**Background**

A rental firm hires out warehouse robots for busy months. It needs a low-profile lifting AGV that drives under a storage rack, lifts it and carries it to a picker. Units move from site to site, are run by new staff and get knocked about. The product is middle-priced; a unit that stands still costs the firm its hire.

**Goals**

- Carry a 500 kg rack whose centre of mass lies up to 80 mm off its middle.
- Travel at 1.1 m/s or more, and stop within 1.3 m from full speed with a full rack.
- Raise a rack in 3 s, with its legs at least 15 mm off the floor. Hold it there without power.
- Keep the rack's heading while the robot turns. At the picker, turn the rack a quarter turn in 2 s.
- Run 6 h on a charge.
- Let one person change the battery in 20 minutes with hand tools.

**Constraints**

- Volume: 300 a year.
- Racks: 1.0 m square, legs 920 mm apart inside, underside 275 mm above the floor. Each has a code at its middle and two sockets for 60 mm cones, 420 mm apart on a diagonal.
- Floor: 1.1 m cells, each with a code at its middle. The robot must turn on the spot within one cell. Expect dust, joints with steps up to 3 mm, and changes of grade up to 2 per cent. Ground clearance is at least 15 mm.
- Charger: 48 V, 30 A, with two flat contacts 94 and 137 mm above the floor.
- Mass: 200 kg at most, for the firm's loading lift.
- Safety: ISO 3691-4. Hands must not reach moving gears.
- Maker: a sheet-metal and machine shop. Large hardened moulds can't be paid back at this volume, and fitters should not have to shim or align.

## Design

**What the rack and the cell leave me**

The rack's underside is at 275 mm, so everything must fit below that. I put the pads' tops at 247 mm and the locating cones' tips at 263 mm. The pads rise 28 mm to touch the rack and 15 mm more to clear its legs, which makes 43 mm; I take a 50 mm stroke.

The payload weighs 4.9 kN, and the moving lift brings that to about 5.2 kN. I allow 160 kg for the robot, so 660 kg moves in all.

**A square rack in a square cell**

A 1.0 m rack sweeps 1.41 m across its corners, so in a 1.1 m cell it can't turn with the robot. It needs its own turntable that turns against the body. The code readers, one looking up and one down, must stand on the turning axis, so lift and turntable are both hollow.

The turntable is a bought four-point slewing ring with 128 outside teeth. An 18-tooth pinion on a 400 W servo with a 25:1 gearbox drives it. That gives 1.27 N m × 178 × 0.85 = 190 N m at 100 deg/s. A 500 kg rack has an inertia of 500 × (1² + 1²)/12 = 83 kg m², so a quarter turn takes about 1.7 s. The servo's brake holds 265 N m at the table.

**Drive wheels that don't carry the rack**

Two wheels at mid-length, 610 mm apart, let the robot spin about the rack's centre. If they were fixed rigidly between the castors, a 3 mm step under a castor could lift a tread off the floor. I therefore let four castors carry the load and press each drive wheel down with springs.

Each wheel has two springs of 4 N/mm, squeezed from 125 to 50 mm. That is 600 N, and the module's own weight makes it about 720 N. Over the ±8 mm of travel it varies from 656 to 784 N. Springs of 10 N/mm would leave only 560 N at the bottom, too little on dust to turn a rack in 2 s.

- **Grip:** at a friction of 0.6 the pair holds 0.6 × 1440 = 860 N; on dust, at 0.35, 500 N, or 460 N with both wheels at the bottom of their travel.
- **Need:** the controller starts a loaded robot at 0.2 m/s². That takes 660 × 0.2 = 130 N, plus about 150 N of rolling drag and 130 N up a 2 per cent slope: 410 N. At 0.5 m/s² it would be 610 N, too much for dust.
- **Motor:** 2.39 N m × 20 × 0.9 = 43 N m, or 540 N at each 80 mm radius.
- **Speed:** 3000 rpm through 20:1 gives 1.26 m/s.

Each module slides on two 16 mm hardened rods in triple-length ball bushes. A third rod and an 8 mm steel plate brace their tops. With the wheel at full bump and slipping, a ball cage sees 470 × 124/(2 × 66) + 470/4 = 560 N, against a static rating of about 1180 N for one cage.

**Lifting round a hole**

A central screw would block the readers. A scissor fits the height only if it starts almost flat: with arms at 10 degrees it needs 5.2/tan 10° = 29 kN of push. Four 24 × 5 trapezoidal screws on a 200 mm radius leave the middle free, and they lock themselves, so the rack stays up without power.

A 160-tooth centre gear ties the screws together. The motor and gearbox are the same as a drive wheel's, so the hire firm stocks one spare for three places. The screws get 2.39 × 12.5 × 0.86 = 25.7 N m in all. At 37 per cent efficiency that lifts 2π × 0.37 × 25.7/0.005 = 11.9 kN, at 20 mm/s.

With the load 80 mm off toward one screw, that screw carries 1.3 + 4.9 × 80/400 = 2.3 kN and the opposite one still 0.3 kN. Two 25 mm rods take the turntable's torque. At its 380 N m peak each sees 970 N and bends about 0.1 mm.

Limit switches end the stroke. Solid stops lie 5 mm beyond: caps on the rods above, and collars on the screws below.

**A welded frame with machined faces**

The base is a 10 mm S355 plate with 30 mm ribs. Between screws and castors the payload bends it with 2.45 kN × 207 mm = 510 N m, about 75 MPa at the narrow middle section. Bent seats raise the castors' plates to 90 mm, which keeps the plate low.

Welding draws the plate. So every guide rod's foot, screw housing and motor post stands on a spot faced afterwards in one holding, and a spigot or bearing in a bored seat sets its centre. No shims are needed.

At 300 a year, flat parts are laser-cut and bent, and round parts are turned. The gears are hobbed from C45. The bridges are milled from 6061; the lift plate and top plate, of the same alloy, are laser-cut, then bored or routed to size.

**Skin, rubber and guards**

The shell is one vacuum-formed ABS skin. The forming tool is cheap, but it asks for draft (1.5 degrees) and soft edges. Rubber safety edges stand 5 mm proud round both ends, and plain skirts fill in toward the wheels.

A spun cup and a sliding sleeve close the bore over the whole stroke. A printed nylon hood closes the turn pinion's mesh. With the table up, a 43 mm gap round it would let a hand reach the slewing ring's teeth. So a spun ring guard of 1.5 mm aluminium, screwed to the lift plate, encloses them up to 3 mm under the top plate; it is cut out for the hood and the zero switch's bracket.

**Power, leads and stopping**

The 48 V, 30 Ah battery holds 1440 Wh; a mean draw of 210 W for 6 h uses 1260 Wh. It sits low at the scanner's end on a blind-mate plug, with drivers and contactors at the charging end.

The battery's two power leads are clipped to the deck. Most other cables that run past the lift cross on a 3 mm plate that also covers the teeth of the centre gear and the screws' gears. They are tied on each side of every screw they pass, and leads to moving parts have free loops.

The robot drives with a safety laser scanner leading. Down a 2 per cent slope, a loaded stop from 1.26 m/s at 0.8 m/s² would ask 510 N of the treads, more than they hold on dust. So with the lift up the controller keeps to 1.1 m/s and brakes at 0.6 m/s². The relay stops the robot above 1.15 m/s, and cuts the torque 2 s after a stop begins at the latest, since the ramp lasts 1.8 s. The stop takes 0.15 × 1.1 + 1.1²/1.2 = 1.17 m. The robot backs only onto the charger, empty and at 20 mm/s, where the bumper needs 2.6 of its 5 mm to stop it.

**Building and servicing**

The order is frame, castors, drive modules, lift screws, readers, lift motor, lift plate, slewing ring, electrics, battery, shell and top plate. Each lift screw comes out as one unit with housing, gear and nut. The drive springs stand 67 mm too high when their plate goes on, and would throw it off. It is drawn down, and let up again, on three M8 × 120 studs in the rods' tops; these are changed for the screws one at a time, with the other two tight. To reach the battery, the top plate's twelve screws, the shell's four and the strap's four come out, and the small plugs of shell and battery are pulled.

**Check against the brief**

- 500 kg, 80 mm off centre: met on a flat floor. The lift has 11.9 kN for 5.2 kN, and the worst castor carries about 1.9 kN of its 2.9 kN. Missed on joints: if two opposite castors carry everything for a moment, the worse one sees 5.0/2 + 4.9 × 80/760 = 3.0 kN. That calls for 350 kg castors; one 90 mm high has to be found.
- Speed: met, 1.26 m/s empty and 1.1 m/s loaded. Stop: met by calculation, 1.17 m loaded. Down a 2 per cent slope it asks 660 × 0.6 + 130 − 150 = 380 N of the treads; on dust with both wheels at the bottom of their travel they hold 0.35 × 2 × 656 = 460 N.
- Lift: met, 2.5 s for the full stroke before ramps, legs 22 mm up, self-locking.
- Rack's heading: met by the turntable, provided the controller turns the body no faster than the table's 100 deg/s. Quarter turn: met by calculation on a clean floor, 1.7 s. Not shown on dust: the treads hold the body with only 150 N m, which makes it about 1.9 s. To be tested on dust with both wheels at the bottom of their travel: there the treads hold 0.35 × 2 × 656 × 0.305 = 140 N m. With its mass 80 mm off its middle the rack has 83 + 500 × 0.08² = 86.5 kg m², and the turn takes 2 × √(1.57 × 86.5/140) = 1.97 s, which leaves almost nothing to spare. That sum leaves out the off-centre rack's outward pull on the treads, up to 500 × 0.08 × 1.6² = 100 N. It has to be worked out with that, and if it comes to over 2 s the drive springs must press harder.
- Fit: met. Height is 263 mm under 275, width 694 mm between legs 920 mm apart, and the turning circle 995 mm in a 1.1 m cell. The cones match the sockets.
- Ground clearance: met, 21.5 mm under the bumpers, 20 mm under the castors' forks and 18 mm under a drive module at the bottom of its travel.
- Grade: met; a 2 per cent change moves a wheel about 3.5 of its 8 mm.
- 3 mm joints: partly missed. Two loaded castors need about 1.2 kN to climb 3 mm from rest, and the treads hold 860 N. The robot crosses such joints only when moving, at about 0.3 m/s or more; from rest it manages 1 mm, and that only on a clean floor. Rockers would help, but I keep the simpler frame. Does the buyer accept a loaded robot stuck at such a joint, or want a dearer one with rockers?
- Mass: 160 kg estimated, to be weighed.
- Charger: met; the bars lie at 93.5 and 136.5 mm.
- 6 h run: to be tested, since 210 W is an estimate.
- Battery change in 20 minutes: to be tested. Twenty screws is the price of a battery under the turntable.
- ISO 3691-4: to be tested. Hands and gears: met at the turntable, where cup and sleeve close the bore, the hood shuts the pinion's nips and the ring guard encloses the slewing ring's teeth. Missed at the lift motor's pinion, 150 mm below the shell's rim: with the table up, the 43 mm gap lets in an arm, and ISO 13857 asks 850 mm behind it, so the pinion's teeth need a cover, which isn't in the model yet.
- No large moulds: met; only the wheels' small treads need a closed mould.
- No shimming or aligning: met for drive and lift, whose centres are machined. The limit switches and the shell's tabs have round holes, since slots would have to be set by hand. With each switch 2.5 mm out, 50 − 2 × 2.5 = 45 mm of stroke remain for the 43 mm needed, and 2.5 mm, or 125 ms, before the solid stops. With the ABS wall 1.5 mm off its tab, the M4 × 8 screw still finds 8 − 3.6 − 1.5 = 2.9 mm of thread to draw it in. Whether the spread stays within that has to be tried.
- Cost: not costed.

One more weak spot remains: greasing the lift nuts means taking the shell off. How often that falls due must be worked out before release, since it costs hire.

The model below has neither the 350 kg castors nor the lift pinion's cover, which must both be in before release, nor the rockers, which wait for the buyer.

design.py (build123d, millimetres) builds the pieces and their assembly, and ends with product, the parts list, where each made piece names the folder of its shop programs. Its other words: bodies: what moves as one, the first standing still; joins: how the copies of a body hold; joints: a tree, each at 0 in the pose drawn; stops: copies that meet at the end of a range; couples: gears, screws, belts and cables; rolls: how it runs on the floor; springs: their two ends; cables: drawn only; order: each copy with the way it comes from, and how far; show: about six seconds of the product at work; along: threaded on before the wire is fixed; carries: the load of its use; yearly: how many are made in a year; spec: the ratings, loads, sizes and flows of such a product; drives: what moves each axis; tools: tool points with their payload. Part 1 of 4:

FILE: design.py
"""Low rack-lifting AGV: two sprung drive wheels, four castors, a four-screw lift and a hollow turntable."""

import functools
import itertools
import math

from build123d import *


# Shell. +x is the charging end; the far end, with the scanner, leads.
HALF_L, HALF_W = 460, 342  # at the lower edge
END_R, CORNER_R = 1100, 175  # the ends are bowed
SHELL_Z, WALL, DRAFT = 40, 3.6, 1.5
WAVE_Z = 238  # the shoulder rises in a wave over each wheel
CHARGING_SHOULDER, FAR_SHOULDER = (206, 335), (185, 460)  # height at that end, and length of the wave toward it
SHOULDER_BLEND, CROWN_BULGE = 6, 0.8
RIM_Z, RIM_R, OPENING_R = 242, 321, 305  # flat rim round the turntable
WELL_AT, WELL_D, WELL_Z = (-320, -278), 50, 202  # well of the top stop button
LENS_ANGLE, LENS_Z, LENS_H, LENS_T, LENS_GAP = 35.5, 188, 11, 5, 0.15  # the strip ends this far round each corner
SCAN_ANGLE, SCAN_Z, SCAN_H, SCAN_ROUND, SCAN_OUT = 7.5, 94, 30, 63, 9  # scanner slot in the far end
KEY_ANGLE, KEY_SWITCH_Z, BUTTON_HOLE = 7.5, 150, 19.3  # key switch in the far end
SHELL_SCREW_X, SHELL_SCREW_Z = 225, 51  # two small screws low on each side wall
TAB_T, TAB_W, TAB_H, TAB_SCREW = 4, 40, 22, (10, 314)  # the angles behind them
SHELL_POST_D, SHELL_POST_THREAD = 16, 18  # posts with rubber buffers carry the crown
SHELL_POSTS, SHELL_POST_TOP = [(372, 24), (320, 212), (320, -212)], 218  # on the power tray
FAR_POSTS, FAR_POST_TOP = [(-380, 142), (-380, -142)], 202  # on the deck
BUMPER_Z, BUMPER_H, BUMPER_T, BUMPER_X, SKIRT_X = 21.5, 15, 15, 205, 92
BUMPER_LEAD, BUMPER_CHAMBER = 5, 7  # the bumpers stand this far proud of the shell all round, and are hollow
RAIL_T = 4  # the flat bar that backs bumpers and skirts over their whole height

# End panel and what it shows; places are (y, z).
PANEL_W, PANEL_TOP, PANEL_T, PANEL_FLANGE, SEAM = 330, 180, 1.5, 30, 0.8
BLOCK_W, BLOCK_H, BLOCK_T, BLOCK_Z, BLOCK_SCREW_Y = 125, 75, 16, 115, 54
BAR_L, BAR_W, BAR_T, BAR_GAP, BAR_SCREW_PITCH = 100, 22, 4, 43, 23
TAIL_L = 44  # each bar's tail goes through the block to its lug
STOP_AT, BUTTON_AT, PLUG_AT, DOCK_AT = (130, 154), (87, 133), (84, 82), (0, 59)
STOP_HEAD_D, STOP_H, STOP_HOLE, PLUG_W, PLUG_H = 34, 24, 22.3, 16, 37
FACE_X, FACE_T, FACE_Z, WING_L = 442, 5, (48, 176), 38  # bracket behind the panel
PANEL_SCREW_X, PANEL_SCREW_Z, WING_SCREWS = 426, (70, 150), [(410, 144), (422, 144)]

# Turntable
TABLE_D, TABLE_BORE, TABLE_Z, TABLE_T, TABLE_ANGLE = 600, 230, 235, 10, 45
TABLE_PCD, TABLE_SCREWS = 296, 12
PAD_R, PAD_SPAN, PAD_CORNER, PAD_T = (174, 256), 69, 26, 2
PIN_R, PIN_D, PIN_COLLAR, PIN_H, PIN_NOTCH, OPEN_HOLE = 210, 60, 4, 18, (9, 3), 10
PIN_STUD, PIN_RELIEF = 8, 2  # M8 x 1
FLAG_R, FLAG_PITCH, FLAG_SIZE = 222.5, 40, (16, 58, 10)
RING_Z, RING_BORE, RING_RACE, RING_PCD, RING_SCREWS = 200, 198, 256, 215, 8
LINER_D, LINER_STEP, LINER_BORE, LINER_SPIGOT = 250, 184, 170, 190
LINER_NOTCH, LINER_NOTCH_R, LINER_NOTCH_ANGLE = (20, 8, 6), 87, 220  # in its lower ledge
SLEEVE_T, SLEEVE_Z, SLEEVE_SEAT = 3, 125, 12  # the liner's sleeve round the guard
TURN_MODULE, RING_TEETH, TURN_TEETH, TURN_ANGLE, TURN_MOTOR_SWING = 2.5, 128, 18, 157, 137
TURN_PINION_Z, TURN_PINION_W, TURN_SHAFT_D, TURN_SHAFT_L, TURN_RATIO = 200, 32, 16, 25, 25
HOOD_R, HOOD_T, HOOD_GAP, HOOD_EAR_R, HOOD_EAR_T = 29, 2.5, 2.5, 36, 3  # guard round the turn pinion
RING_GUARD_BORE, RING_GUARD_PCD = 300, 316  # guard round the slewing ring's teeth
HOOD_WAY, ZERO_WAY = 48, (28, 4)  # its ways for the hood and for the zero switch's bracket
RING_PLUG_D, RING_PLUG_ANGLE = 14, 205  # the ring's balls are filled in here
RING_SPARE_HOLE = (4, 8)  # between the screws on its ledge
READER_LID, READER_LID_Z = (36, 28), 27  # the plate let into the reader's side
READER_SIZE, READER_TOP, READER_SCREW, FLOOR_READER_Z = (25, 46, 47), 223, (14, 6), 104
GUARD_D, GUARD_H, GUARD_T, GUARD_BEND = (140, 162), 95, 1.5, 6  # the black well round the readers
GUARD_WAY_Z, GUARD_WAY_D = 110, 16  # way for their cables
ZERO_ANGLE, ZERO_SCREWS = 338, (134, 146)  # zero switch under the flags' path

# Chassis
BASE_Z, BASE_T = 28, 10
SPOT_DEPTH, SPOT_ROOM = 1, 1  # all that guides or drives stands on spots that are faced in one plane after welding
PILOT_L, PILOT_PLAY = 4, 0.03  # spigots in the bored seats there
RIB_T, RIB_H, RIB_X, RIB_Y, LONG_RIB_L, CROSS_RIB_L = 8, 30, 187, 94, 408, 580
RIB_TAB, LONG_TAB_X, CROSS_TAB_Y, RIB_WAY_Y, RIB_WAY_Z, RIB_WAY_D = 24, 110, 205, 14, 50, 12
HARNESS_Y, HARNESS_W, HARNESS_Z, HARNESS_T, HARNESS_SCREW_Y = 88, 44, 92, 3, 73
HARNESS_R, HARNESS_BORE, HARNESS_LOBE_R = 166, 148, 43  # the harness plate covers the teeth of centre gear and screw gears
HARNESS_PAD, HARNESS_PAD_AT = (46, 85), (-184, 107.5)  # where the lanes turn off round the far screws
LANE_GAP = 38  # the lanes keep this far from the lift screws' axes
MOTOR_TIE_AT, MOTOR_TIE_ANGLE = (124, -66), 30  # the fixed end of the turn servo's loop
TRUNKS, READER_LEADS, MOTOR_LEADS = (8, 6, 8), (4, 5, 5), (6, 5)  # the cables that lie side by side in a lane
TIE_W, TIE_T, TIE_HEAD, TIE_SLOT, TIE_PITCH = 3.6, 1.2, (6.2, 4.6, 6.4), (8, 3), 40
CASTOR_X, CASTOR_Y, CASTOR_H, CASTOR_D, CASTOR_TRAIL = 320, 205, 90, 65, 28
CASTOR_PLATE, CASTOR_HOLES, CASTOR_OPENING = 90, 72, 132
SEAT_T, SEAT_BEND, SEAT_L, SEAT_W, SEAT_SCREW = 8, 12, 96, 154, (22, 54)
SEAT_TAB_X, SEAT_TAB_PLAY = -80, (0.4, 1)  # a tab on each leg locates the seat in the base plate

# Drive modules
COVER_D, COVER_T, COVER_PCD = 140, 1.5, 120
TRACK, WHEEL_D, WHEEL_W, HUB_D, HUB_GROOVE = 610, 160, 40, 145, (5, 1)
MOTOR_TILT, DRIVE_RATIO, TRAVEL = 15, 20, 8
ROD_D, ROD_X, THIRD_ROD, ROD_THREAD = 16, 112, (92, 242), 26
FOOT_D, FOOT_T, FOOT_BOSS, FOOT_H, FOOT_PCD, FOOT_SPIGOT = 48, 6, 26, 23, 37, 24
STOP_RING_T, STOP_RING_GRIP = 4, 0.5
BUSH_D, BUSH_L, BUSH_PILOT, BUSH_FLANGE, BUSH_PCD = 32, 103, 35, (54, 8), 43  # triple-length ball bush, flange and pilot, TRF16-E
BUSH_SCREW, BUSH_COUNTERBORE = 5, (9, 5.1)
BRIDGE_W, BRIDGE_END_H, BRIDGE_TOP = 44, 16, 186
HANGER_T, HANGER_SCREW_X, HANGER_DOWEL_X, HANGER_SCREW_Z = 10, (-30, -12, 12, 30), (-45, 45), 177
SPRING_D, SPRING_WIRE, SPRING_COILS, SPRING_FREE = 42, 3.5, 6.7, 125  # it stands on the bridge, centred by the bush's pilot
SPRING_PLATE_Z, SPRING_PLATE_T, WINDOW, WINDOW_AT = 206, 8, (64, 22), (52, TRACK / 2 - 30)
WHEEL_LEADS, WHEEL_TIE_X, WHEEL_TIE_SLOT = (5, 8), 66, (14, 8)  # the fixed end of the left wheel's loop
OUTPUT_D, OUTPUT_H, OUTPUT_PILOT, OUTPUT_PCD = 64, 24, 32, 48  # flange output of the large reducer
# Servo and right-angle reducer, by frame size. The flanges are the usual 80 (shaft 19 x 35) and 60 (shaft 14 x 30) servo faces.
# The cube holds only the bevel pair. The output's bearings lie in nose and cap, the planetary gears in the stage before the cube.
LARGE = dict(
    frame=80, length=160, pilot=70, pcd=90, screw=6, shaft=19, cube=88, stage=45, neck=40, nose=(72, 10), cap=(72, 14), mount=92,
    axis=45
)
SMALL = dict(
    frame=60, length=120, pilot=50, pcd=70, screw=5, shaft=14, cube=64, stage=40, neck=35, nose=(40, 24), cap=(44, 6), mount=68,
    axis=33
)

# Lift
STROKE, LIFT_PLATE_Z, LIFT_PLATE_T, LIFT_PLATE_R = 50, 175, 20, 154
OVERTRAVEL = 5  # from each limit switch to the stop behind it
LIFT_MODULE, CENTRE_TEETH, SCREW_TEETH, LIFT_TEETH, GEAR_Z, GEAR_W = 2, 160, 40, 64, 73, 15
SCREW_D, LEAD, SCREW_ROOT, NUT_BORE, THREAD_TIP = 24, 5, 18.5, 19, 1.8  # Tr24x5, ISO 2904
JOURNAL_D, SCREW_FOOT_Z, COLLAR_D, SCREW_TOP, RELIEF = 20, 31, 30, 228, (18, 8)
CIRCLIP_Z, CIRCLIP_GROOVE, STOP_CAP, STOP_FLOOR = 33.5, 1.3, (32, 6), 8
NUT_D, NUT_L, NUT_FLANGE, NUT_SPIGOT, NUT_PCD = 38, 45, (60, 12), (34, 8), 49
NIPPLE_ANGLE, NIPPLE_Z = 45, -30  # a grease nipple in each nut
GREASE_NIPPLE_D, GREASE_NIPPLE_DEEP, GREASE_NIPPLE_AF, GREASE_NIPPLE_BODY, GREASE_NIPPLE_HEAD = 6, 5.5, 7, 3, 6.5  # DIN 71412 A
HOUSING_D, HOUSING_H, HOUSING_PCD, RADIAL_Z, RADIAL_FLOAT, THRUST_Z = 70, 27, 56, 35, 0.3, 57
RADIAL, THRUST, CENTRE_BEARING = (20, 42, 12), (20, 35, 10), (100, 125, 13)  # 6004, 51104, 6820
KEY_Z, KEY_DEPTH, KEYWAY_DEPTH = 77, 3.5, 2.8  # DIN 6885
JOURNAL_PRESS, SEAT_PRESS = 0.014, 0.03  # k6 on the screws' journals, N7 in the centre gear
KEY_W, KEY_H, KEY_L = 6, 6, 14
THRUST_BALL_BEARING_BORE, THRUST_BALL_BEARING_OD, THRUST_BALL_BEARING_H = THRUST
THRUST_BALL_BEARING_HB, THRUST_BALL_BEARING_R, THRUST_BALL_BEARING_BALL, THRUST_BALL_BEARING_N = 21, 0.3, 5.556, 13
AXLE_D, AXLE_BORE, AXLE_SPIGOT, AXLE_PLAY, AXLE_PCD, CLAMP_PCD, CLAMP_T = 108, 76, 82, 0.1, 95, 88, 4
GUIDE_R, GUIDE_ANGLE, GUIDE_ROD_D, GUIDE_PRESS = 196, 64, 25, 0.04
LIFT_FOOT_D, LIFT_FOOT_H, LIFT_FOOT_FLOOR, LIFT_FOOT_SPIGOT, LIFT_FOOT_PCD = 56, 28, 4, 30, 43
GUIDE_D, GUIDE_L, GUIDE_FLANGE, GUIDE_SPIGOT, GUIDE_PCD = 36, 96, (60, 12), (40, 6), 50
GUIDE_BUSH = (28, 20)  # wrapped bush 25 x 28 x 20, ISO 3547
LIMIT_ANGLE, LIMIT_R = 28, 36
LIMIT_EDGE = 2  # a switch acts with the sleeve's end this far above its axis
POST_D, POST_SPIGOT, POSTS, MOTOR_PLATE_T = 16, 12, [(212, 77), (212, -77), (278, 54), (278, -54)], 10

# Electrics. A unit's sizes are length, width and height; its two ears stand EAR beyond each end.
EAR, EAR_T, TRAY_T, TRAY_SLOT = 6, 3, 6, 9.5
BATTERY_SIZE, BATTERY_X, BATTERY_TRAY_T, STRAP_T, STRAP_W = (158, 244, 176), -291, 4, 2, 64
BATTERY_PLUG_SIZE, BATTERY_PLUG_X, BATTERY_RECESS, BATTERY_PIN = (48, 26, 26), -227, (32, 80), (9, 14)
BATTERY_SOCKETS = [(-236, -1, 89), (-250, -1, 150), (-236, 1, 150)]  # x, side and z of the 8 A outlet, CAN and the remote switch
HOLD_Y, HOLD_SIZE, HOLD_UNDERCUT, HOLD_LIP = 70, (90, 25, 30), 18, 8  # the battery's hand holds
SIDE_LIP_X, SIDE_LIP_H, SIDE_LIP_FLARE = (-50, 30), 41, (16, 18)  # the tray's side lips; length and angle of their flare
STRAP_PAD, STRAP_GAP, STRAP_PLAY = (50, 130, 6), 4, 2
BATTERY_TRAY_SCREW, SCANNER_WAY = (50, 85), (12, 90)
LEAD_D, CLIP_T, CLIP_W, CLIP_SCREW, CLIPS_AT = 8, 1.2, 10, 12, [(0, 64), (258, RIB_WAY_Y)]  # P-clips hold each battery lead down
ZERO_LEAD_D, ZERO_CLIP_LEG, ZERO_LEAD_Z = 4, 10, 172  # the zero switch's lead goes over the contactors
ZERO_CLIP_AT, ZERO_CLIP_ANGLE = (296, -109), -30  # a P-clip turns its loop away from the lift pinion
POWER_TRAY_X, POWER_TRAY_W, RISER_X = (291, 402), 544, 308  # the battery's leads rise through two bushes at RISER_X
DRIVER_SIZE, DRIVERS_AT = (84, 34, 76), [(347, 177), (347, -177), (347, 139), (347, -139)]
CONTACTOR_SIZE, CONTACTORS_AT = (40, 40, 48), [(348, -9), (348, 57), (348, -99)]
DRIVER_SOCKETS = {"motor": (-32, 14), "encoder": (-18, 10), "CAN": (-4, 14), "48 V": (12, 14), "control": (30, 18)}  # x, length
CONTACTOR_STUDS, FUSE_STUDS = [(0, -11), (0, 11)], {"common": (-15, 0), "100 A": (15, 11), "40 A": (15, -11)}
BUSBAR_STUDS, BUSBAR_OUTLETS, STUD_R = {"plus": (-10, 0), "minus": (-28, 0)}, (26, 12, 19, 5), 6  # x of each driver's outlet
BUSBAR_TAPS, BUSBAR_TAP_Z, BUSBAR_TAP = {"chopper": 10, "precharge": -10}, 31, (12, 9, 4)  # y of the small outlets in its end
PRECHARGE_SIZE, PRECHARGE_AT = (28, 18, 16), (303, 52)
SMALL_FUSE_SIZE, SMALL_FUSE_AT, SMALL_FUSE_STUD = (28, 18, 48), (338, 24), (7, 0)
FUSE_SIZE, FUSE_AT = (52, 44, 48), (342, -54)
BUSBAR_SIZE, BUSBAR_AT = (76, 36, 48), (347, 98)
STRIP_SIZE, STRIP_AT = (150, 24, 20), (393, -14)
CHOPPER_SIZE, CHOPPER_AT = (110, 50, 34), (362, 0)
COMPUTER_SIZE, COMPUTER_AT = (104, 82, 46), (-354, 207)
RELAY_SIZE, RELAY_AT = (86, 45, 72), (-372, -215)
CONVERTER_SIZE, CONVERTER_AT = (90, 56, 34), (-223, -205)
GYRO_SIZE, GYRO_AT = (40, 36, 20), (-230, 205)
SPEAKER_AT, SPEAKER_SIZE, SPEAKER_HOLES = (223, 205), 54, 44
SCANNER_X, SCANNER_T, SCANNER_SIZE, SCANNER_HEAD = -412, 4, (80, 80, 95), 43
SCANNER_SCREW, SCANNER_FOOT_Y = (20, 28), 52
BOARD_AT, BOARD_SIZE, BOARD_HOLES, BOARD_T = (-268, -208), (120, 84), (110, 74), 1.6
STANDOFF_D, STANDOFF_H = 4.2, 12
HEADERS = {"supply": (30, -34), "trunk": (50, -4), "battery": (18, 35), "computer": (-6, 35), "relay": (-52, 4)}  # on the IO board
LED_ANGLE, LED_R, LED_SIZE, LED_HOLES, LED_BRACKET_T, LED_STANDOFF_H = 23, 149, (90, 16), 40, 2, 6

# Worked out from the sizes above
CORNER_Y = HALF_W - CORNER_R
END_ANGLE = math.degrees(math.asin(CORNER_Y / (END_R - CORNER_R)))
CORNER_X = HALF_L - END_R + (END_R - CORNER_R) * math.cos(math.radians(END_ANGLE))
BASE_INSET = RAIL_T + BUMPER_T - BUMPER_LEAD
SKIRT_T = BUMPER_T - BUMPER_LEAD
DECK = BASE_Z + BASE_T
SEAT_TOP = CASTOR_H + SEAT_T
TRAY_TOP = SEAT_TOP + TRAY_T
AXLE_Z = WHEEL_D / 2
SPOT_Z = DECK - SPOT_DEPTH
FOOT_TOP = SPOT_Z + FOOT_H
ROD_Z = SPOT_Z + FOOT_T
LIFT_ROD_Z = SPOT_Z + LIFT_FOOT_FLOOR
BRIDGE_Z = FOOT_TOP + STOP_RING_T + TRAVEL + BUSH_L - BUSH_PILOT
SPRING_Z = BRIDGE_Z + BRIDGE_END_H
HANGER_Y = TRACK / 2 - BRIDGE_W / 2 - HANGER_T
SCREW_R = LIFT_MODULE * (CENTRE_TEETH + SCREW_TEETH) / 2
LIFT_PINION_X = LIFT_MODULE * (CENTRE_TEETH + LIFT_TEETH) / 2
TURN_R = TURN_MODULE * (RING_TEETH + TURN_TEETH) / 2
GEAR_TOP = GEAR_Z + GEAR_W
COLLAR_TOP = LIFT_PLATE_Z - NUT_L - OVERTRAVEL
THREAD_Z = COLLAR_TOP + RELIEF[1]
GUIDE_Z = LIFT_PLATE_Z - GUIDE_L
LIMIT_Z = (GUIDE_Z - LIMIT_EDGE, GUIDE_Z + STROKE - LIMIT_EDGE)
LIFT_ROD_TOP = LIFT_PLATE_Z + STROKE + OVERTRAVEL - STOP_FLOOR
HARNESS_TOP = HARNESS_Z + HARNESS_T
MOTOR_PLATE_Z = GEAR_TOP + OUTPUT_H - MOTOR_PLATE_T
CLAMP_Z = GEAR_Z + CENTRE_BEARING[2]
GUARD_Z = CLAMP_Z + CLAMP_T
LIFT_PLATE_TOP = LIFT_PLATE_Z + LIFT_PLATE_T
TABLE_TOP = TABLE_Z + TABLE_T
SCANNER_Z = DECK + SCANNER_T
BATTERY_Z = DECK + BATTERY_TRAY_T
BATTERY_TOP = BATTERY_Z + BATTERY_SIZE[2]
STRAP_Z = BATTERY_TOP + STRAP_GAP

LOW = (Align.CENTER, Align.CENTER, Align.MIN)
HIGH = (Align.CENTER, Align.CENTER, Align.MAX)
FLIP = Rot(180, 0, 0)
CLEARANCE = {3: 3.4, 4: 4.5, 5: 5.5, 6: 6.6, 8: 9}  # ISO 273, medium
PITCH = {3: 0.5, 4: 0.7, 5: 0.8, 6: 1, 8: 1.25, 10: 1.5}
SOCKET = {3: 2.5, 4: 3, 5: 4, 6: 5, 8: 6}


# ---------------------------------------------------------------- Patterns and sketches that several pieces share


def polar(r, angle, about=(0, 0)):
    return about[0] + r * math.cos(math.radians(angle)), about[1] + r * math.sin(math.radians(angle))


def circle_of(pcd, count, start=0):
    return [Pos(*polar(pcd / 2, start + 360 * k / count)) for k in range(count)]


def corners_of(x, y):
    return [Pos(i * x, j * y) for i, j in ((1, 1), (-1, 1), (-1, -1), (1, -1))]


def ears_of(size):
    return [Pos(side * (size[0] / 2 + EAR), 0) for side in (1, -1)]


def each(places, pattern, z=0):
    """The pattern at every one of the places, z above it."""
    return [place * Pos(0, 0, z) * spot for place in places for spot in pattern]


def plan_of(places):
    return [(place.position.X, place.position.Y) for place in places]


def facing(origin, z_dir, x_dir=(0, 0, 1)):
    return Plane(origin, x_dir=x_dir, z_dir=z_dir).location


def lean(z):
    """How far the shell's drafted wall stands in from its lower edge at height z."""
    return (z - SHELL_Z) * math.tan(math.radians(DRAFT))


def outline(inset):
    """The body's plan: straight sides, bowed ends and round corners."""
    r, x = CORNER_R - inset, CORNER_X
    side, joint, nose = (x, HALF_W - inset), polar(r, END_ANGLE, (x, CORNER_Y)), (HALF_L - inset, 0)
    with BuildSketch() as plan:
        with BuildLine():
            Line((-side[0], side[1]), side)
            RadiusArc(side, joint, r)
            RadiusArc((-joint[0], joint[1]), (-side[0], side[1]), r)
            mirror(about=Plane.XZ)
            for way in (1, -1):
                ThreePointArc((way * joint[0], joint[1]), (way * nose[0], 0), (way * joint[0], -joint[1]))
        make_face()
    return plan.sketch


def bent(plane, t, *points, r=None):
    """The section of a bent sheet: the points run along its middle, and r is the inner radius."""
    with BuildSketch(plane) as section:
        with BuildLine() as middle:
            FilletPolyline(*points, radius=(r or t) + t / 2)
        add(band(middle.wire(), t))
    return section.sketch


def band(middle, t):
    """A face of width t along an open wire of lines and arcs."""
    edges, ends = [], [[], []]
    for k, edge in enumerate(middle.order_edges()):
        for side in (1, -1):
            a, b, c = (edge.position_at(u) + edge.tangent_at(u).cross(Vector(0, 0, side * t / 2)) for u in (0, 0.5, 1))
            edges.append(Edge.make_line(a, c) if edge.geom_type == GeomType.LINE else Edge.make_three_point_arc(a, b, c))
            ends = [ends[0] + [a] * (k == 0), ends[1][-1:] + [c]]
    face = Face(Wire(edges + [Edge.make_line(*pair) for pair in ends]))
    return face if face.normal_at().Z > 0 else -face


def rolled(centre_r, centre_angle, *onward):
    """The middle line of a rolled strip, symmetric about x: a bow through the origin, then flats and arcs in turn."""
    with BuildLine() as line:
        last = CenterArc((-centre_r, 0), centre_r, -centre_angle, 2 * centre_angle)
        wing = []
        for step in onward:
            end, heading = last @ 1, last % 1
            last = JernArc(end, heading, *step) if isinstance(step, tuple) else Line(end, end + heading * step)
            wing.append(last)
        mirror(wing, about=Plane.XZ)
    return line.wire()


def turned(*points):
    """A half section (radius, height), ready to revolve about z."""
    with BuildSketch(Plane.XZ) as section:
        Polygon(*points, align=None)
    return section.sketch


def gear(module, teeth, backlash=0.1):
    """Involute spur teeth, 20 degrees, with one tooth on +x."""
    pitch = module * teeth / 2
    base, root, tip = pitch * math.cos(math.radians(20)), pitch - 1.25 * module, pitch + module
    involute = lambda r: math.tan(a := math.acos(min(base / r, 1))) - a
    half = lambda r: math.degrees((math.pi * module / 2 - backlash) / (2 * pitch) + involute(pitch) - involute(r))
    foot = max(base, root + 0.3 * module)
    heel = half(foot) + math.degrees(0.25 * module / root)
    edges = []
    for k in range(teeth):
        at = 360 * k / teeth
        for side in (1, -1):
            edges.append(Edge.make_three_point_arc(*(polar(r, at + side * half(r)) for r in (foot, (foot + tip) / 2, tip))))
            knee = polar(root + 0.3 * module - 0.1, at + side * half(foot))
            edges.append(Edge.make_line(polar(foot, at + side * half(foot)), knee))
            edges.append(Edge.make_line(knee, polar(root, at + side * heel)))
        edges.append(Edge.make_three_point_arc(*(polar(tip, at + side * half(tip)) for side in (-1, 0, 1))))
        edges.append(Edge.make_line(polar(root, at + heel), polar(root, at + 360 / teeth - heel)))
    face = Face(Wire(edges))
    return face if face.normal_at().Z > 0 else -face


def thread_turns(floor_r, mouth_r, first_z, count):
    """Single turns of a right-hand trapezoidal groove; at +x the first one is centred on first_z."""
    mouth = THREAD_TIP / 2 + abs(mouth_r - floor_r) * math.tan(math.radians(15))
    section = turned((floor_r, -THREAD_TIP / 2), (mouth_r, -mouth), (mouth_r, mouth), (floor_r, THREAD_TIP / 2))
    turn = Solid.sweep(section.face(), Wire([Edge.make_helix(LEAD, LEAD, floor_r)]), is_frenet=True)
    return [Pos(0, 0, first_z + k * LEAD) * turn for k in range(count)]


# ---------------------------------------------------------------- Where things stand

LENS_ENDS = [Pos(CORNER_X, side * CORNER_Y, LENS_Z + LENS_H / 2) * Rot(0, 0, side * LENS_ANGLE) * Rot(0, 90, 0) for side in (1, -1)]
HALVES = [Rot(0, 0, 0), Rot(0, 0, 180)]  # the right drive module is the left one, turned round
CASTORS = corners_of(CASTOR_X, CASTOR_Y)
CASTOR_PATTERN = corners_of(CASTOR_HOLES / 2, CASTOR_HOLES / 2)
SEATS = [place * Rot(0, 0, 0 if place.position.X > 0 else 180) for place in CASTORS]
SEAT_TABS = [Pos(SEAT_TAB_X, side * (SEAT_W - SEAT_T) / 2) for side in (1, -1)]
SHELL_TABS = [Pos(x, 0) * half for half in HALVES for x in (SHELL_SCREW_X, -SHELL_SCREW_X)]
SHELL_SCREW = Pos(0, HALF_W - lean(SHELL_SCREW_Z), SHELL_SCREW_Z) * Rot(DRAFT - 90, 0, 0)
KEY_WALL = Pos(END_R - HALF_L, 0) * Rot(0, 0, 180 + KEY_ANGLE)
KEY_SWITCH = KEY_WALL * Pos(END_R - lean(KEY_SWITCH_Z), 0, KEY_SWITCH_Z) * Rot(0, 90 - DRAFT, 0)
TAB_PATTERN = [Pos(side * TAB_SCREW[0], TAB_SCREW[1]) for side in (1, -1)]
SHELL_SCREWS, TAB_SCREWS = each(SHELL_TABS, [SHELL_SCREW]), each(SHELL_TABS, TAB_PATTERN)
SLIDE_RODS = [Pos(x, TRACK / 2) for x in (ROD_X, -ROD_X)]
DRIVE_RODS = each(HALVES, [*SLIDE_RODS, Pos(*THIRD_ROD)])
DRIVE_BUSHES = each(HALVES, SLIDE_RODS)
GUIDES = each(HALVES, [Rot(0, 0, GUIDE_ANGLE) * Pos(GUIDE_R, 0)])
LIFT_FOOT_PATTERN, GUIDE_PATTERN = circle_of(LIFT_FOOT_PCD, 4), circle_of(GUIDE_PCD, 4, 45)
FOOT_PATTERN, BUSH_PATTERN = circle_of(FOOT_PCD, 3, 30), circle_of(BUSH_PCD, 4, 45)
LIFT_SCREWS = [Rot(0, 0, 45 + 90 * k) * Pos(SCREW_R, 0) for k in range(4)]
HOUSING_PATTERN, NUT_PATTERN = circle_of(HOUSING_PCD, 4), circle_of(NUT_PCD, 4, 45)
NIPPLE = Rot(0, 0, NIPPLE_ANGLE) * facing((NUT_D / 2, 0, NIPPLE_Z), (1, 0, 0))  # on a nut
AXLE_PATTERN, CLAMP_PATTERN = circle_of(AXLE_PCD, 4), circle_of(CLAMP_PCD, 4, 45)
OUTPUT_PATTERN, HOLDING_PATTERN = circle_of(OUTPUT_PCD, 6), circle_of(270, 4, 22.5)
RING_PATTERN, RING_DOWELS = circle_of(RING_PCD, RING_SCREWS, 22.5), circle_of(RING_PCD, 2, 135)
RING_SPARES = each(HALVES, circle_of(RING_PCD, RING_SCREWS)[:3])
NOTCH = Rot(0, 0, LINER_NOTCH_ANGLE) * Pos(LINER_NOTCH_R, 0) * Rot(0, 0, 90)
TABLE_PATTERN, COVER_PATTERN = circle_of(TABLE_PCD, TABLE_SCREWS), circle_of(COVER_PCD, 6, MOTOR_TILT)
TABLE = Rot(0, 0, TABLE_ANGLE)
FLAGS = [Rot(0, 0, angle) * Pos(FLAG_R, 0) for angle in (90, 270)]
FLAG_PATTERN = [Pos(0, side * FLAG_PITCH / 2) for side in (1, -1)]
GUARD_TAPER = math.degrees(math.atan((GUARD_D[1] - GUARD_D[0]) / 2 / GUARD_H))
GUARD_WAY = Pos(0, GUARD_D[0] / 2) * Rot(-GUARD_TAPER, 0, 0) * Pos(0, 0, GUARD_WAY_Z - GUARD_Z) * Rot(-90, 0, 0)  # on the guard
ZERO = Rot(0, 0, ZERO_ANGLE)
LIMIT = Pos(*polar(GUIDE_R, GUIDE_ANGLE)) * Rot(0, 0, LIMIT_ANGLE)
LIMIT_SCREWS = [Pos(LIMIT_R + x, 0) for x in (15, 28)]


def beside_screw(k, angle):
    """The edge of a cable lane where it passes a lift screw: its x runs along the lane, and its y away from the screw."""
    return Pos(LIFT_SCREWS[k].position) * Rot(0, 0, angle - 90) * Pos(0, LANE_GAP)


# Each kind of tie: the cables in it, and its places. One stands on each side of every lift screw.
TIES = {
    "Trunk tie": (
        TRUNKS,
        [beside_screw(3, 90) * Pos(k * TIE_PITCH, 0) for k in (0.5, -0.5, -3.5)]
        + [beside_screw(2, 90) * Pos(TIE_PITCH / 2, 0), beside_screw(2, 180) * Pos(TIE_PITCH / 4, 0)]
    ),
    "Reader tie": (READER_LEADS, [beside_screw(1, 270) * Pos(-TIE_PITCH / 2, 0), beside_screw(1, 225)]),
    "Lead tie": (READER_LEADS[:1], [beside_screw(0, 270) * Pos(k * TIE_PITCH, 0) for k in (0.5, -0.5)]),
    "Motor tie": (MOTOR_LEADS, [Pos(*MOTOR_TIE_AT) * Rot(0, 0, MOTOR_TIE_ANGLE)]),
}
WHEEL_TIE = Pos(WHEEL_TIE_X, WINDOW_AT[1] - WINDOW[1] / 2, SPRING_PLATE_Z) * FLIP  # under the left spring plate, at its window

# A reducer's output points along its z, and its motor lies along its x.
MOTOR_WAY = (-math.cos(math.radians(MOTOR_TILT)), 0, math.sin(math.radians(MOTOR_TILT)))
WHEEL_REDUCERS = each(HALVES, [facing((0, HANGER_Y, AXLE_Z), (0, 1, 0), MOTOR_WAY)])
LIFT_REDUCER = facing((LIFT_PINION_X, 0, GEAR_TOP + OUTPUT_H), (0, 0, -1), (0, 1, 0))
TURN_REDUCER = facing((*polar(TURN_R, TURN_ANGLE), LIFT_PLATE_Z), (0, 0, 1), (*polar(1, TURN_ANGLE + TURN_MOTOR_SWING), 0))
TURN_PINION = Rot(0, 0, TURN_ANGLE) * Pos(TURN_R, 0)
HOOD = Pos(*polar(TURN_R, TURN_ANGLE), LIFT_PLATE_TOP)
HOOD_PATTERN = [Pos(*polar(HOOD_EAR_R, TURN_ANGLE + side * 45)) for side in (1, -1)]
RING_GUARD_PATTERN = circle_of(RING_GUARD_PCD, 4, 45)
LARGE_REDUCERS = [*WHEEL_REDUCERS, LIFT_REDUCER]


def motor_face(size):
    """Where the servo's front face lies on its reducer; the servo's plugs are on its +x side."""
    return facing((size["cube"] / 2 + size["stage"] + size["neck"], 0, -size["axis"]), (-1, 0, 0), (0, 1, 0))


def clamp_screw_of(size):
    """The screw across the slit of a reducer's clamp hub, from the servo's face."""
    return facing((size["shaft"] / 2 + 4, 3, 14), (0, 1, 0))


def mount_of(size):
    return circle_of(size["mount"], 4, 45)


def flange_of(size):
    return circle_of(size["pcd"], 4, 45)


LARGE_MOTORS = each(LARGE_REDUCERS, [motor_face(LARGE)])
TURN_MOTOR = TURN_REDUCER * motor_face(SMALL)

DRIVERS = [Pos(*at, TRAY_TOP) for at in DRIVERS_AT]
CONTACTORS = [Pos(*at, TRAY_TOP) for at in CONTACTORS_AT]
FUSE, BUSBAR, SMALL_FUSE, COMPUTER = (Pos(*at, TRAY_TOP) for at in (FUSE_AT, BUSBAR_AT, SMALL_FUSE_AT, COMPUTER_AT))
RELAY, STRIP, PRECHARGE = (Pos(*at, TRAY_TOP) * Rot(0, 0, 90) for at in (RELAY_AT, STRIP_AT, PRECHARGE_AT))
TAPS = {name: facing((-BUSBAR_SIZE[0] / 2, y, BUSBAR_TAP_Z), (-1, 0, 0)) for name, y in BUSBAR_TAPS.items()}  # on the busbar block
CHOPPER, CONVERTER, GYRO = (Pos(*at, DECK) * Rot(0, 0, 90) for at in (CHOPPER_AT, CONVERTER_AT, GYRO_AT))
RISERS = [Pos(RISER_X, side * RIB_WAY_Y, TRAY_TOP) for side in (1, -1)]
CLIPS = [Pos(x, side * y, DECK) * Rot(0, 0, side * 90) for x, y in CLIPS_AT for side in (1, -1)]
CLIP_SCREWS = each(CLIPS, [Pos(CLIP_SCREW, 0)])
ZERO_CLIP = Pos(*ZERO_CLIP_AT, TRAY_TOP) * Rot(0, 0, ZERO_CLIP_ANGLE)
ZERO_CLIP_SCREWS = [ZERO_CLIP * Pos(ZERO_CLIP_LEG, 0)]
BATTERY_PLUG = Pos(BATTERY_PLUG_X, 0, DECK) * Rot(0, 0, 90)
POWER_EARS = (
    each(DRIVERS, ears_of(DRIVER_SIZE)) + each(CONTACTORS, ears_of(CONTACTOR_SIZE)) + each([FUSE], ears_of(FUSE_SIZE))
    + each([BUSBAR], ears_of(BUSBAR_SIZE)) + each([PRECHARGE], ears_of(PRECHARGE_SIZE)) + each([STRIP], ears_of(STRIP_SIZE))
    + each([SMALL_FUSE], ears_of(SMALL_FUSE_SIZE))
)
DECK_EARS = (
    each([CHOPPER], ears_of(CHOPPER_SIZE)) + each([CONVERTER], ears_of(CONVERTER_SIZE)) + each([GYRO], ears_of(GYRO_SIZE))
    + each([BATTERY_PLUG], ears_of(BATTERY_PLUG_SIZE))
)
COMPUTER_EARS, RELAY_EARS = each([COMPUTER], ears_of(COMPUTER_SIZE)), each([RELAY], ears_of(RELAY_SIZE))
TRAY_SCREWS = [
    Pos(p.position.X + side * SEAT_SCREW[0], math.copysign(CASTOR_Y + SEAT_SCREW[1], p.position.Y))
    for p in CASTORS
    for side in (1, -1)
]
STRAP_SCREWS = each([Pos(-CASTOR_X, 0)], corners_of(SEAT_SCREW[0], CASTOR_Y - SEAT_SCREW[1]))
SPEAKER_PATTERN = each([Pos(*SPEAKER_AT)], corners_of(SPEAKER_HOLES / 2, SPEAKER_HOLES / 2))
BATTERY_TRAY_PATTERN, SCANNER_PATTERN = corners_of(*BATTERY_TRAY_SCREW), corners_of(*SCANNER_SCREW)
BATTERY_TRAY_SCREWS, SCANNER_SCREWS = each([Pos(BATTERY_X, 0)], BATTERY_TRAY_PATTERN), each([Pos(SCANNER_X, 0)], SCANNER_PATTERN)
SCANNER_FEET = [Pos(SCANNER_X, side * SCANNER_FOOT_Y) for side in (1, -1)]
BOARD_PATTERN = corners_of(BOARD_HOLES[0] / 2, BOARD_HOLES[1] / 2)
LED_BRACKETS = [Pos(CORNER_X, side * CORNER_Y) * Rot(0, 0, side * LED_ANGLE) for side in (1, -1)]
LED_FEET = [Pos(LED_R - 19, side * 11) for side in (1, -1)]
LED_FACE = facing((LED_R, 0, LENS_Z + LENS_H / 2), (1, 0, 0), (0, 1, 0))
LED_PATTERN = [Pos(side * LED_HOLES / 2, 0) for side in (1, -1)]
HARNESS_SCREWS = corners_of(RIB_X, HARNESS_SCREW_Y)
READERS = [Pos(0, 0, READER_TOP - READER_SIZE[2]), Pos(0, 0, FLOOR_READER_Z + READER_SIZE[2]) * FLIP]
READER_PATTERN = [facing((READER_SIZE[0] / 2, side * READER_SCREW[0], READER_SCREW[1]), (1, 0, 0)) for side in (1, -1)]


def on_face(at, x=FACE_X):
    """A place on the bracket behind the end panel: its x points across, its y up and its z out."""
    return facing((x, *at), (1, 0, 0), (0, 1, 0))


BLOCK = on_face((0, BLOCK_Z))
BLOCK_PATTERN = [Pos(side * BLOCK_SCREW_Y, 0) for side in (1, -1)]
BARS = each(HALVES, [Pos(0, BAR_GAP / 2, BLOCK_T)])
BAR_PATTERN = [Pos(k * BAR_SCREW_PITCH, 0) for k in (-1, 0, 1)]
LUG = facing((BAR_L / 2 - BAR_T, 0, BAR_T + 8 - TAIL_L), (-1, 0, 0), (0, 1, 0))
LUGS = [BLOCK * bar * LUG * half for bar, half in zip(BARS, HALVES)]  # both barrels point up
PLUG_PATTERN = [Pos(0, side * (PLUG_H / 2 + 7)) for side in (1, -1)]
STOPS = [on_face(STOP_AT), Pos(*WELL_AT, WELL_Z)]
PANEL = Pos(HALF_L, 0, SHELL_Z) * Rot(0, -DRAFT, 0)
PANEL_SCREWS = [facing((PANEL_SCREW_X, side * PANEL_W / 2, z), (0, side, 0)) for side in (1, -1) for z in PANEL_SCREW_Z]
WING_FEET = [Pos(x, side * y) for side in (1, -1) for x, y in WING_SCREWS]


# ---------------------------------------------------------------- Shell, panel and bumpers


def stations():
    """Points round the shell's lower edge, each with the angle of its outward normal."""
    quarter = [(polar(END_R, a := END_ANGLE * k / 8, (HALF_L - END_R, 0)), a) for k in range(8)]
    quarter += [(polar(CORNER_R, a := END_ANGLE + (90 - END_ANGLE) * k / 12, (CORNER_X, CORNER_Y)), a) for k in range(12)]
    quarter += [((CORNER_X * (1 - k / 12), HALF_W), 90) for k in range(13)]
    half = quarter + [((-x, y), 180 - a) for (x, y), a in quarter[-2:0:-1]]
    return half + [((-x, -y), a + 180) for (x, y), a in half]


def skin_section(foot, normal):
    """Wall, shoulder and crown of the shell's outer face at one station."""
    low, length = CHARGING_SHOULDER if foot[0] > 0 else FAR_SHOULDER
    top = low + (WAVE_Z - low) * math.cos(math.pi / 2 * min(abs(foot[0]) / length, 1)) ** 2
    wall = lambda z: Vector(*polar(-lean(z), normal, foot), z)
    edge, rim = wall(top), Vector(*polar(RIM_R, math.degrees(math.atan2(foot[1], foot[0]))), RIM_Z)
    crown = lambda t: edge + (rim - edge) * t + Vector(0, 0, (RIM_Z - top) * CROWN_BULGE * t * (1 - t))
    start = SHOULDER_BLEND / (rim - edge).length
    below, above = wall(top - SHOULDER_BLEND), crown(start)
    shoulder = [below * (1 - t) ** 2 + edge * 2 * t * (1 - t) + above * t * t for t in (0, 0.25, 0.5, 0.75, 1)]
    return [wall(SHELL_Z), *shoulder, *(crown(start + (1 - start) * k / 6) for k in range(1, 7))]


def under(rows, depth, overrun):
    """The same sections, moved in by depth square to the skin, and run on below its edge by overrun."""
    inner = []
    for before, row, after in zip(rows[-1:] + rows, rows, rows[1:] + rows[:1]):
        legs = [(b - a).normalized() for a, b in zip(row, row[1:])]
        ups = [
            legs[0], legs[0], *(a + b for a, b in zip(legs[1:4], legs[2:5])), legs[5], *(a + b for a, b in zip(legs[5:], legs[6:]))
        ]
        moved = [p - (b - a).cross(up).normalized() * depth for a, p, b, up in zip(before, row, after, ups)]
        foot = moved[0] + legs[0] * ((SHELL_Z - overrun - moved[0].Z) / legs[0].Z)
        inner.append([foot, *moved[1:], row[-1] - Vector(0, 0, depth)])
    return inner


def ring_through(points, steps):
    """A smooth closed wire through the stations, one edge to every four of them."""
    count = len(points)
    rates = [(points[(k + 1) % count] - points[k]) / steps[k] for k in range(count)]
    ways = [(rates[k - 1] * steps[k] + rates[k] * steps[k - 1]) / (steps[k] + steps[k - 1]) for k in range(count)]
    spans = [(k, [0, *itertools.accumulate(steps[k : k + 4])]) for k in range(0, count, 4)]
    return Wire(
        [
            Edge.make_spline((points * 2)[k : k + 5], [ways[k], ways[(k + 4) % count]], parameters=run, scale=False)
            for k, run in spans
        ]
    )


def skin(depth=0, overrun=0):
    """The solid within the skin: wall, shoulder and crown lofted through rings, and a lid at each end."""
    rows = [skin_section(foot, normal) for foot, normal in stations()]
    steps = [(b[0] - a[0]).length for a, b in zip(rows, rows[1:] + rows[:1])]
    rings = [ring_through(list(points), steps) for points in zip(*under(rows, depth, overrun))]
    bands = [face for part in (rings[:2], rings[1:6], rings[5:]) for face in Shell.make_loft(part).faces()]
    return Solid(Shell([Face(rings[0]), *bands, Face(rings[-1])])).fix()


def shell_body(depth=0, overrun=0):
    """The formed shape with the stop button's drafted well in it, depth under the outer face."""
    with BuildPart() as well:
        with Locations((*WELL_AT, WELL_Z - depth)):
            Cone(WELL_D / 2 - 1 + depth, WELL_D / 2 + 2 + depth, 40, align=LOW)
        fillet(well.edges().sort_by(Axis.Z)[0], 2 + depth)
    body = (skin(depth, overrun) - well.part).solid()
    if depth:  # on the inside the sheet rounds the well's brim off
        on_brim = lambda edge: math.dist(WELL_AT, tuple(edge @ 0.5)[:2]) < WELL_D / 2 + 2 + depth
        body = body.fillet(2, body.edges().filter_by(GeomType.BSPLINE).filter_by(on_brim))
    return body


def lens_slot():
    """Square to the wall, with a round end in each corner."""
    with BuildPart() as slot:
        with BuildSketch(Plane.XY.offset(LENS_Z)):
            half = [(CORNER_X, CORNER_Y), polar(2 * CORNER_R, LENS_ANGLE, (CORNER_X, CORNER_Y))]
            Polygon(*((x, -y) for x, y in half), *reversed(half), align=None)
        extrude(amount=LENS_H)
        with Locations(LENS_ENDS):
            Cylinder(LENS_H / 2, 2 * CORNER_R, align=LOW)
    return slot.part


def scanner_arc():
    """The scanner's slot is the sweep of a disc whose middle runs along this arc, just outside the far end."""
    with BuildLine() as arc:
        CenterArc((END_R - HALF_L, 0), END_R + SCAN_OUT, 180 - SCAN_ANGLE, 2 * SCAN_ANGLE)
    return arc.edge()


def make_shell():
    cutter, arc = lens_slot(), scanner_arc()
    with BuildPart() as shell:
        add(shell_body())
        add(shell_body(WALL, 10), mode=Mode.SUBTRACT)
        with Locations((0, 0, RIM_Z - 10)):
            Cylinder(OPENING_R, 20, align=LOW, mode=Mode.SUBTRACT)
        with Locations((*WELL_AT, WELL_Z)):
            Hole(STOP_HOLE / 2, 10)
        with Locations((HALF_L, 0, PANEL_TOP + SEAM)):
            Box(100, PANEL_W + 2 * SEAM, PANEL_TOP, align=HIGH, mode=Mode.SUBTRACT)
        add(cutter, mode=Mode.SUBTRACT)
        with Locations(SHELL_SCREWS):
            Hole(CLEARANCE[4] / 2, WALL + 1)
        with Locations(KEY_SWITCH):
            Hole(BUTTON_HOLE / 2, WALL + 1)
        with BuildSketch(Plane.XY.offset(SCAN_Z)):
            SlotArc(arc, SCAN_ROUND)
        extrude(amount=SCAN_H, mode=Mode.SUBTRACT)
    return shell.part


def lens_path():
    """The lens follows the bowed end and runs on into both corners, as far as the slot lets it."""
    inset, flat = lean(LENS_Z + LENS_H / 2) + LENS_T / 2, LENS_T + 1
    r = CORNER_R - inset
    reach = LENS_ANGLE + math.degrees((LENS_H / 2 - 0.5) / r)
    bow = END_ANGLE - math.degrees(flat / 2 / END_R)
    return END_R - inset, bow, flat, (r, reach - bow - math.degrees(flat / 2 / r))


def lens_blank():
    """The strip before it is bent."""
    radius, bow, flat, (r, sweep) = lens_path()
    with BuildSketch() as blank:
        RectangleRounded(2 * (radius * math.radians(bow) + flat + r * math.radians(sweep)), LENS_H - 2 * LENS_GAP, LENS_T)
    return blank.sketch


def make_light_lens():
    with BuildPart() as lens:
        extrude(band(rolled(*lens_path()), LENS_T), amount=LENS_H / 2 - LENS_GAP, both=True)
        fillet([edge for edge in lens.edges() if abs(edge.length - LENS_T) < 0.01], LENS_T)
    return lens.part


def panel_path():
    """Bow, short flat, corner bend and return flange of the end panel, along the middle of its sheet."""
    radius, flat, r = END_R - PANEL_T / 2, 2 * PANEL_T, 1.5 * PANEL_T
    bow = math.asin((PANEL_W / 2 - PANEL_T / 2 - r - flat) / (radius - r))
    bow = math.degrees(math.asin((PANEL_W / 2 - PANEL_T / 2 - r - flat * math.cos(bow)) / (radius - r)))
    return radius, bow, flat, (r, 90 - bow), PANEL_FLANGE


def panel_openings():
    """Each opening of the end panel as its place (y, z) and its shape."""
    return [
        ((0, BLOCK_Z), RectangleRounded(BLOCK_W + 2, BLOCK_H + 2, 1.5)),
        (STOP_AT, Circle(STOP_HEAD_D / 2 + 5)),
        (BUTTON_AT, Circle(14)),
        (PLUG_AT, RectangleRounded(PLUG_W + 5, PLUG_H + 4, 1.5)),
        (DOCK_AT, Circle(9.5)),
    ]


def make_end_panel():
    openings = panel_openings()
    with BuildPart() as panel:
        extrude(Pos(-PANEL_T / 2, 0) * band(rolled(*panel_path()), PANEL_T), amount=PANEL_TOP - SHELL_Z)
        for (y, z), shape in openings:
            normal = Pos(-END_R, 0, z - SHELL_Z) * Rot(0, 0, math.degrees(math.asin(y / END_R)))
            extrude(normal * on_face((0, 0), END_R) * shape, amount=8, both=True, mode=Mode.SUBTRACT)
        with Locations(each([PANEL.inverse()], PANEL_SCREWS)):
            Hole(CLEARANCE[4] / 2, 2)
    return panel.part

def make_panel_bracket():
    side, foot = PANEL_W / 2 - PANEL_T - FACE_T / 2, WING_SCREWS[0][1] - 10
    back, face = FACE_X - WING_L, FACE_X - FACE_T / 2
    with BuildPart() as bracket:
        extrude(
            bent(Plane.XY.offset(FACE_Z[0]), FACE_T, (back, side), (face, side), (face, -side), (back, -side)),
            amount=FACE_Z[1] - FACE_Z[0]
        )
        for way in (1, -1):
            section = bent(
                Plane.YZ.offset(back), FACE_T, (way * side, FACE_Z[0] + 5), (way * side, DECK + FACE_T / 2),
                (way * foot, DECK + FACE_T / 2)
            )
            extrude(section, amount=WING_L - 14)
        with BuildSketch(Plane.YZ.offset(FACE_X)):
            for at, d in ((STOP_AT, STOP_HOLE), (BUTTON_AT, BUTTON_HOLE), (DOCK_AT, 12.5)):
                with Locations(at):
                    Circle(d / 2)
            with Locations(PLUG_AT):
                RectangleRounded(PLUG_W + 1.5, PLUG_H + 1.5, 1.5)
            for way in (1, -1):  # the bars' tails pass well clear of the steel
                with Locations((way * (BAR_L / 2 - 6), BLOCK_Z + way * BAR_GAP / 2)):
                    RectangleRounded(28, BAR_W + 10, 4)
        extrude(amount=-FACE_T, mode=Mode.SUBTRACT)
        with Locations(each([BLOCK], BLOCK_PATTERN)):
            Hole(5 / 2, FACE_T)
        with Locations(each([on_face(PLUG_AT)], PLUG_PATTERN) + each(PANEL_SCREWS, [Pos()], -PANEL_T)):
            Hole(4 / 2, FACE_T + 1)
        with Locations(each(WING_FEET, [Pos()], DECK + FACE_T)):
            Hole(CLEARANCE[5] / 2, FACE_T)
    return bracket.part


def tail_slots():
    with BuildSketch() as slots:
        for half in HALVES:
            with Locations(half * Pos(BAR_L / 2 - BAR_T, BAR_GAP / 2)):
                RectangleRounded(2 * BAR_T + 1, BAR_W + 3.6, 2.2)
    return slots.sketch


def make_charging_block():
    with BuildPart() as block:
        Box(BLOCK_W, BLOCK_H, BLOCK_T, align=LOW)
        chamfer(block.edges().group_by(Axis.Z)[-1], 1)
        extrude(tail_slots(), amount=BLOCK_T, mode=Mode.SUBTRACT)
        with Locations(each([Pos()], BLOCK_PATTERN, BLOCK_T)):
            CounterBoreHole(CLEARANCE[5] / 2, 5, 5)
        with Locations(each(BARS, BAR_PATTERN)):
            Hole(3 / 2)
    return block.part


def make_charging_bar():
    bend = BAR_L / 2 - BAR_T / 2
    with BuildPart() as bar:
        extrude(
            bent(Plane.XZ, BAR_T, (-BAR_L / 2, BAR_T / 2), (bend, BAR_T / 2), (bend, BAR_T - TAIL_L)), amount=BAR_W / 2, both=True
        )
        fillet(bar.edges().filter_by(Axis.Z).group_by(Axis.X)[0], 3)
        with Locations(each([Pos()], BAR_PATTERN, BAR_T)):
            CounterSinkHole(CLEARANCE[3] / 2, 1.12 * 3, BAR_T, 90)
        with Locations(LUG):
            Hole(4 / 2, BAR_T + 1)
    return bar.part


def make_bumper_rail():
    """Flat bar, rolled to the base plate's end and stitch-welded to its edge from below"""
    with BuildPart() as rail:
        extrude(outline(BASE_INSET - RAIL_T), amount=BUMPER_H)
        extrude(outline(BASE_INSET), amount=BUMPER_H, mode=Mode.SUBTRACT)
        split(bisect_by=Plane.YZ.offset(SKIRT_X))
    return rail.part


def make_bumper():
    """A pressure-sensitive safety edge, supplied bent to its rail; the contact strip lines the chamber."""
    middle = BUMPER_T / 2 - BUMPER_LEAD
    with BuildPart() as chamber:
        extrude(outline(middle - BUMPER_CHAMBER / 2), amount=BUMPER_CHAMBER)
        extrude(outline(middle + BUMPER_CHAMBER / 2), amount=BUMPER_CHAMBER, mode=Mode.SUBTRACT)
        fillet(chamber.edges().filter_by(Plane.XY), 2.5)
    with BuildPart() as bumper:
        extrude(outline(-BUMPER_LEAD), amount=BUMPER_H)
        fillet(bumper.edges().filter_by(Plane.XY), 5)
        extrude(outline(BASE_INSET - RAIL_T), amount=BUMPER_H, mode=Mode.SUBTRACT)
        with Locations((0, 0, (BUMPER_H - BUMPER_CHAMBER) / 2)):
            add(chamber.part, mode=Mode.SUBTRACT)
        split(bisect_by=Plane.YZ.offset(BUMPER_X))
    return bumper.part


def skirt_section():
    with BuildSketch() as section:
        Rectangle(SKIRT_T, BUMPER_H, align=Align.MIN)
        fillet(section.vertices().group_by(Axis.X)[-1], 3)
        with Locations((SKIRT_T / 2, BUMPER_H / 2)):
            SlotOverall(BUMPER_H - 6, SKIRT_T - 6, rotation=90, mode=Mode.SUBTRACT)
    return section.sketch


def make_side_skirt():
    with BuildPart() as skirt:
        extrude(Plane.YZ * skirt_section(), amount=(BUMPER_X - SKIRT_X) / 2 - 1, both=True)
    return skirt.part


def make_shell_tab():
    """An angle on the base plate that takes one of the shell's screws, which draws the wall to it"""
    middle = lambda z: (HALF_W - lean(z) - WALL - TAB_T / 2, z)
    with BuildPart() as tab:
        section = bent(Plane.YZ, TAB_T, (TAB_SCREW[1] - 11, DECK + TAB_T / 2), middle(DECK + TAB_T / 2), middle(DECK + TAB_H))
        extrude(section, amount=TAB_W / 2, both=True)
        with BuildSketch(Plane.XY.offset(DECK)):
            with Locations(TAB_PATTERN):
                Circle(CLEARANCE[5] / 2)
        extrude(amount=TAB_T, mode=Mode.SUBTRACT)
        with Locations(SHELL_SCREW):
            Hole(4 / 2, WALL + TAB_T + 1)
    return tab.part


def shell_post(length):
    """Carries a rubber buffer under the shell's crown"""
    with BuildPart() as post:
        Cylinder(SHELL_POST_D / 2, length, align=LOW)
        chamfer(post.edges().filter_by(GeomType.CIRCLE), 0.6)
        with Locations(FLIP, Pos(0, 0, length)):
            Hole(6 / 2, SHELL_POST_THREAD)
    return post.part


def make_shell_post():
    return shell_post(SHELL_POST_TOP - TRAY_TOP)


def make_far_post():
    return shell_post(FAR_POST_TOP - DECK)


# ---------------------------------------------------------------- Chassis


def base_blank():
    """What the laser cuts: the outline, the openings and the slots for the tabs of ribs and castor seats."""
    with BuildSketch() as blank:
        add(outline(BASE_INSET))
        for half in HALVES:
            with Locations(half * Pos(0, HANGER_Y - 4)):
                RectangleRounded(WHEEL_D, 200, 8, align=(Align.CENTER, Align.MIN), mode=Mode.SUBTRACT)
            with Locations(half * Pos(0, HANGER_Y - LARGE["cube"] - LARGE["cap"][1] - 4)):
                RectangleRounded(LARGE["cube"] + 28, 200, 8, align=(Align.CENTER, Align.MIN), mode=Mode.SUBTRACT)
        with Locations(CASTORS):
            Circle(CASTOR_OPENING / 2, mode=Mode.SUBTRACT)
        with Locations(corners_of(LONG_TAB_X, RIB_Y)):
            Rectangle(RIB_TAB + 0.4, RIB_T + 0.4, mode=Mode.SUBTRACT)
        with Locations(corners_of(RIB_X, CROSS_TAB_Y)):
            Rectangle(RIB_T + 0.4, RIB_TAB + 0.4, mode=Mode.SUBTRACT)
        with Locations(each(SEATS, SEAT_TABS)):
            Rectangle(RIB_TAB + SEAT_TAB_PLAY[0], SEAT_T + SEAT_TAB_PLAY[1], mode=Mode.SUBTRACT)
        with Locations(SPEAKER_AT):
            Circle(SPEAKER_HOLES / 2 - 4, mode=Mode.SUBTRACT)
        with Locations(LIFT_SCREWS):
            Circle(RADIAL[1] / 2 - 3, mode=Mode.SUBTRACT)
    return blank.sketch


def base_seats():
    """What stands on a faced spot: its places, its diameter, and the diameter and floor of the seat that locates it."""
    return {
        "the hollow axle": ([Pos()], AXLE_D, AXLE_SPIGOT, BASE_Z),
        "the bearing housings": (LIFT_SCREWS, HOUSING_D, RADIAL[1], RADIAL_Z - RADIAL_FLOAT),  # the radial bearing is the pilot
        "the lift's feet": (GUIDES, LIFT_FOOT_D, LIFT_FOOT_SPIGOT, BASE_Z),
        "the drive rods' feet": (DRIVE_RODS, FOOT_D, FOOT_SPIGOT, BASE_Z),
        "the motor posts": ([Pos(*at) for at in POSTS], POST_D, POST_SPIGOT, SPOT_Z - PILOT_L - 0.5),
    }


def make_base_plate():
    holes = {
        4: DECK_EARS + SPEAKER_PATTERN + CLIP_SCREWS + BATTERY_TRAY_SCREWS,
        5: each(DRIVE_RODS, FOOT_PATTERN) + each([LIMIT], LIMIT_SCREWS) + WING_FEET + SCANNER_FEET + TAB_SCREWS,
        CLEARANCE[5]: AXLE_PATTERN,
        CLEARANCE[6]: each(LIFT_SCREWS, HOUSING_PATTERN) + each(GUIDES, LIFT_FOOT_PATTERN) + [Pos(*at) for at in FAR_POSTS],
        CLEARANCE[8]: [Pos(*at) for at in POSTS],
    }
    with BuildPart() as base:
        extrude(base_blank(), amount=-BASE_T, dir=(0, 0, 1))
        for places, d, seat, floor in base_seats().values():
            with Locations(plan_of(places)):
                CounterBoreHole(seat / 2, (d + SPOT_ROOM) / 2, SPOT_DEPTH, DECK - floor)
        for d, places in holes.items():
            with Locations(plan_of(places)):
                Hole(d / 2)
    return base.part
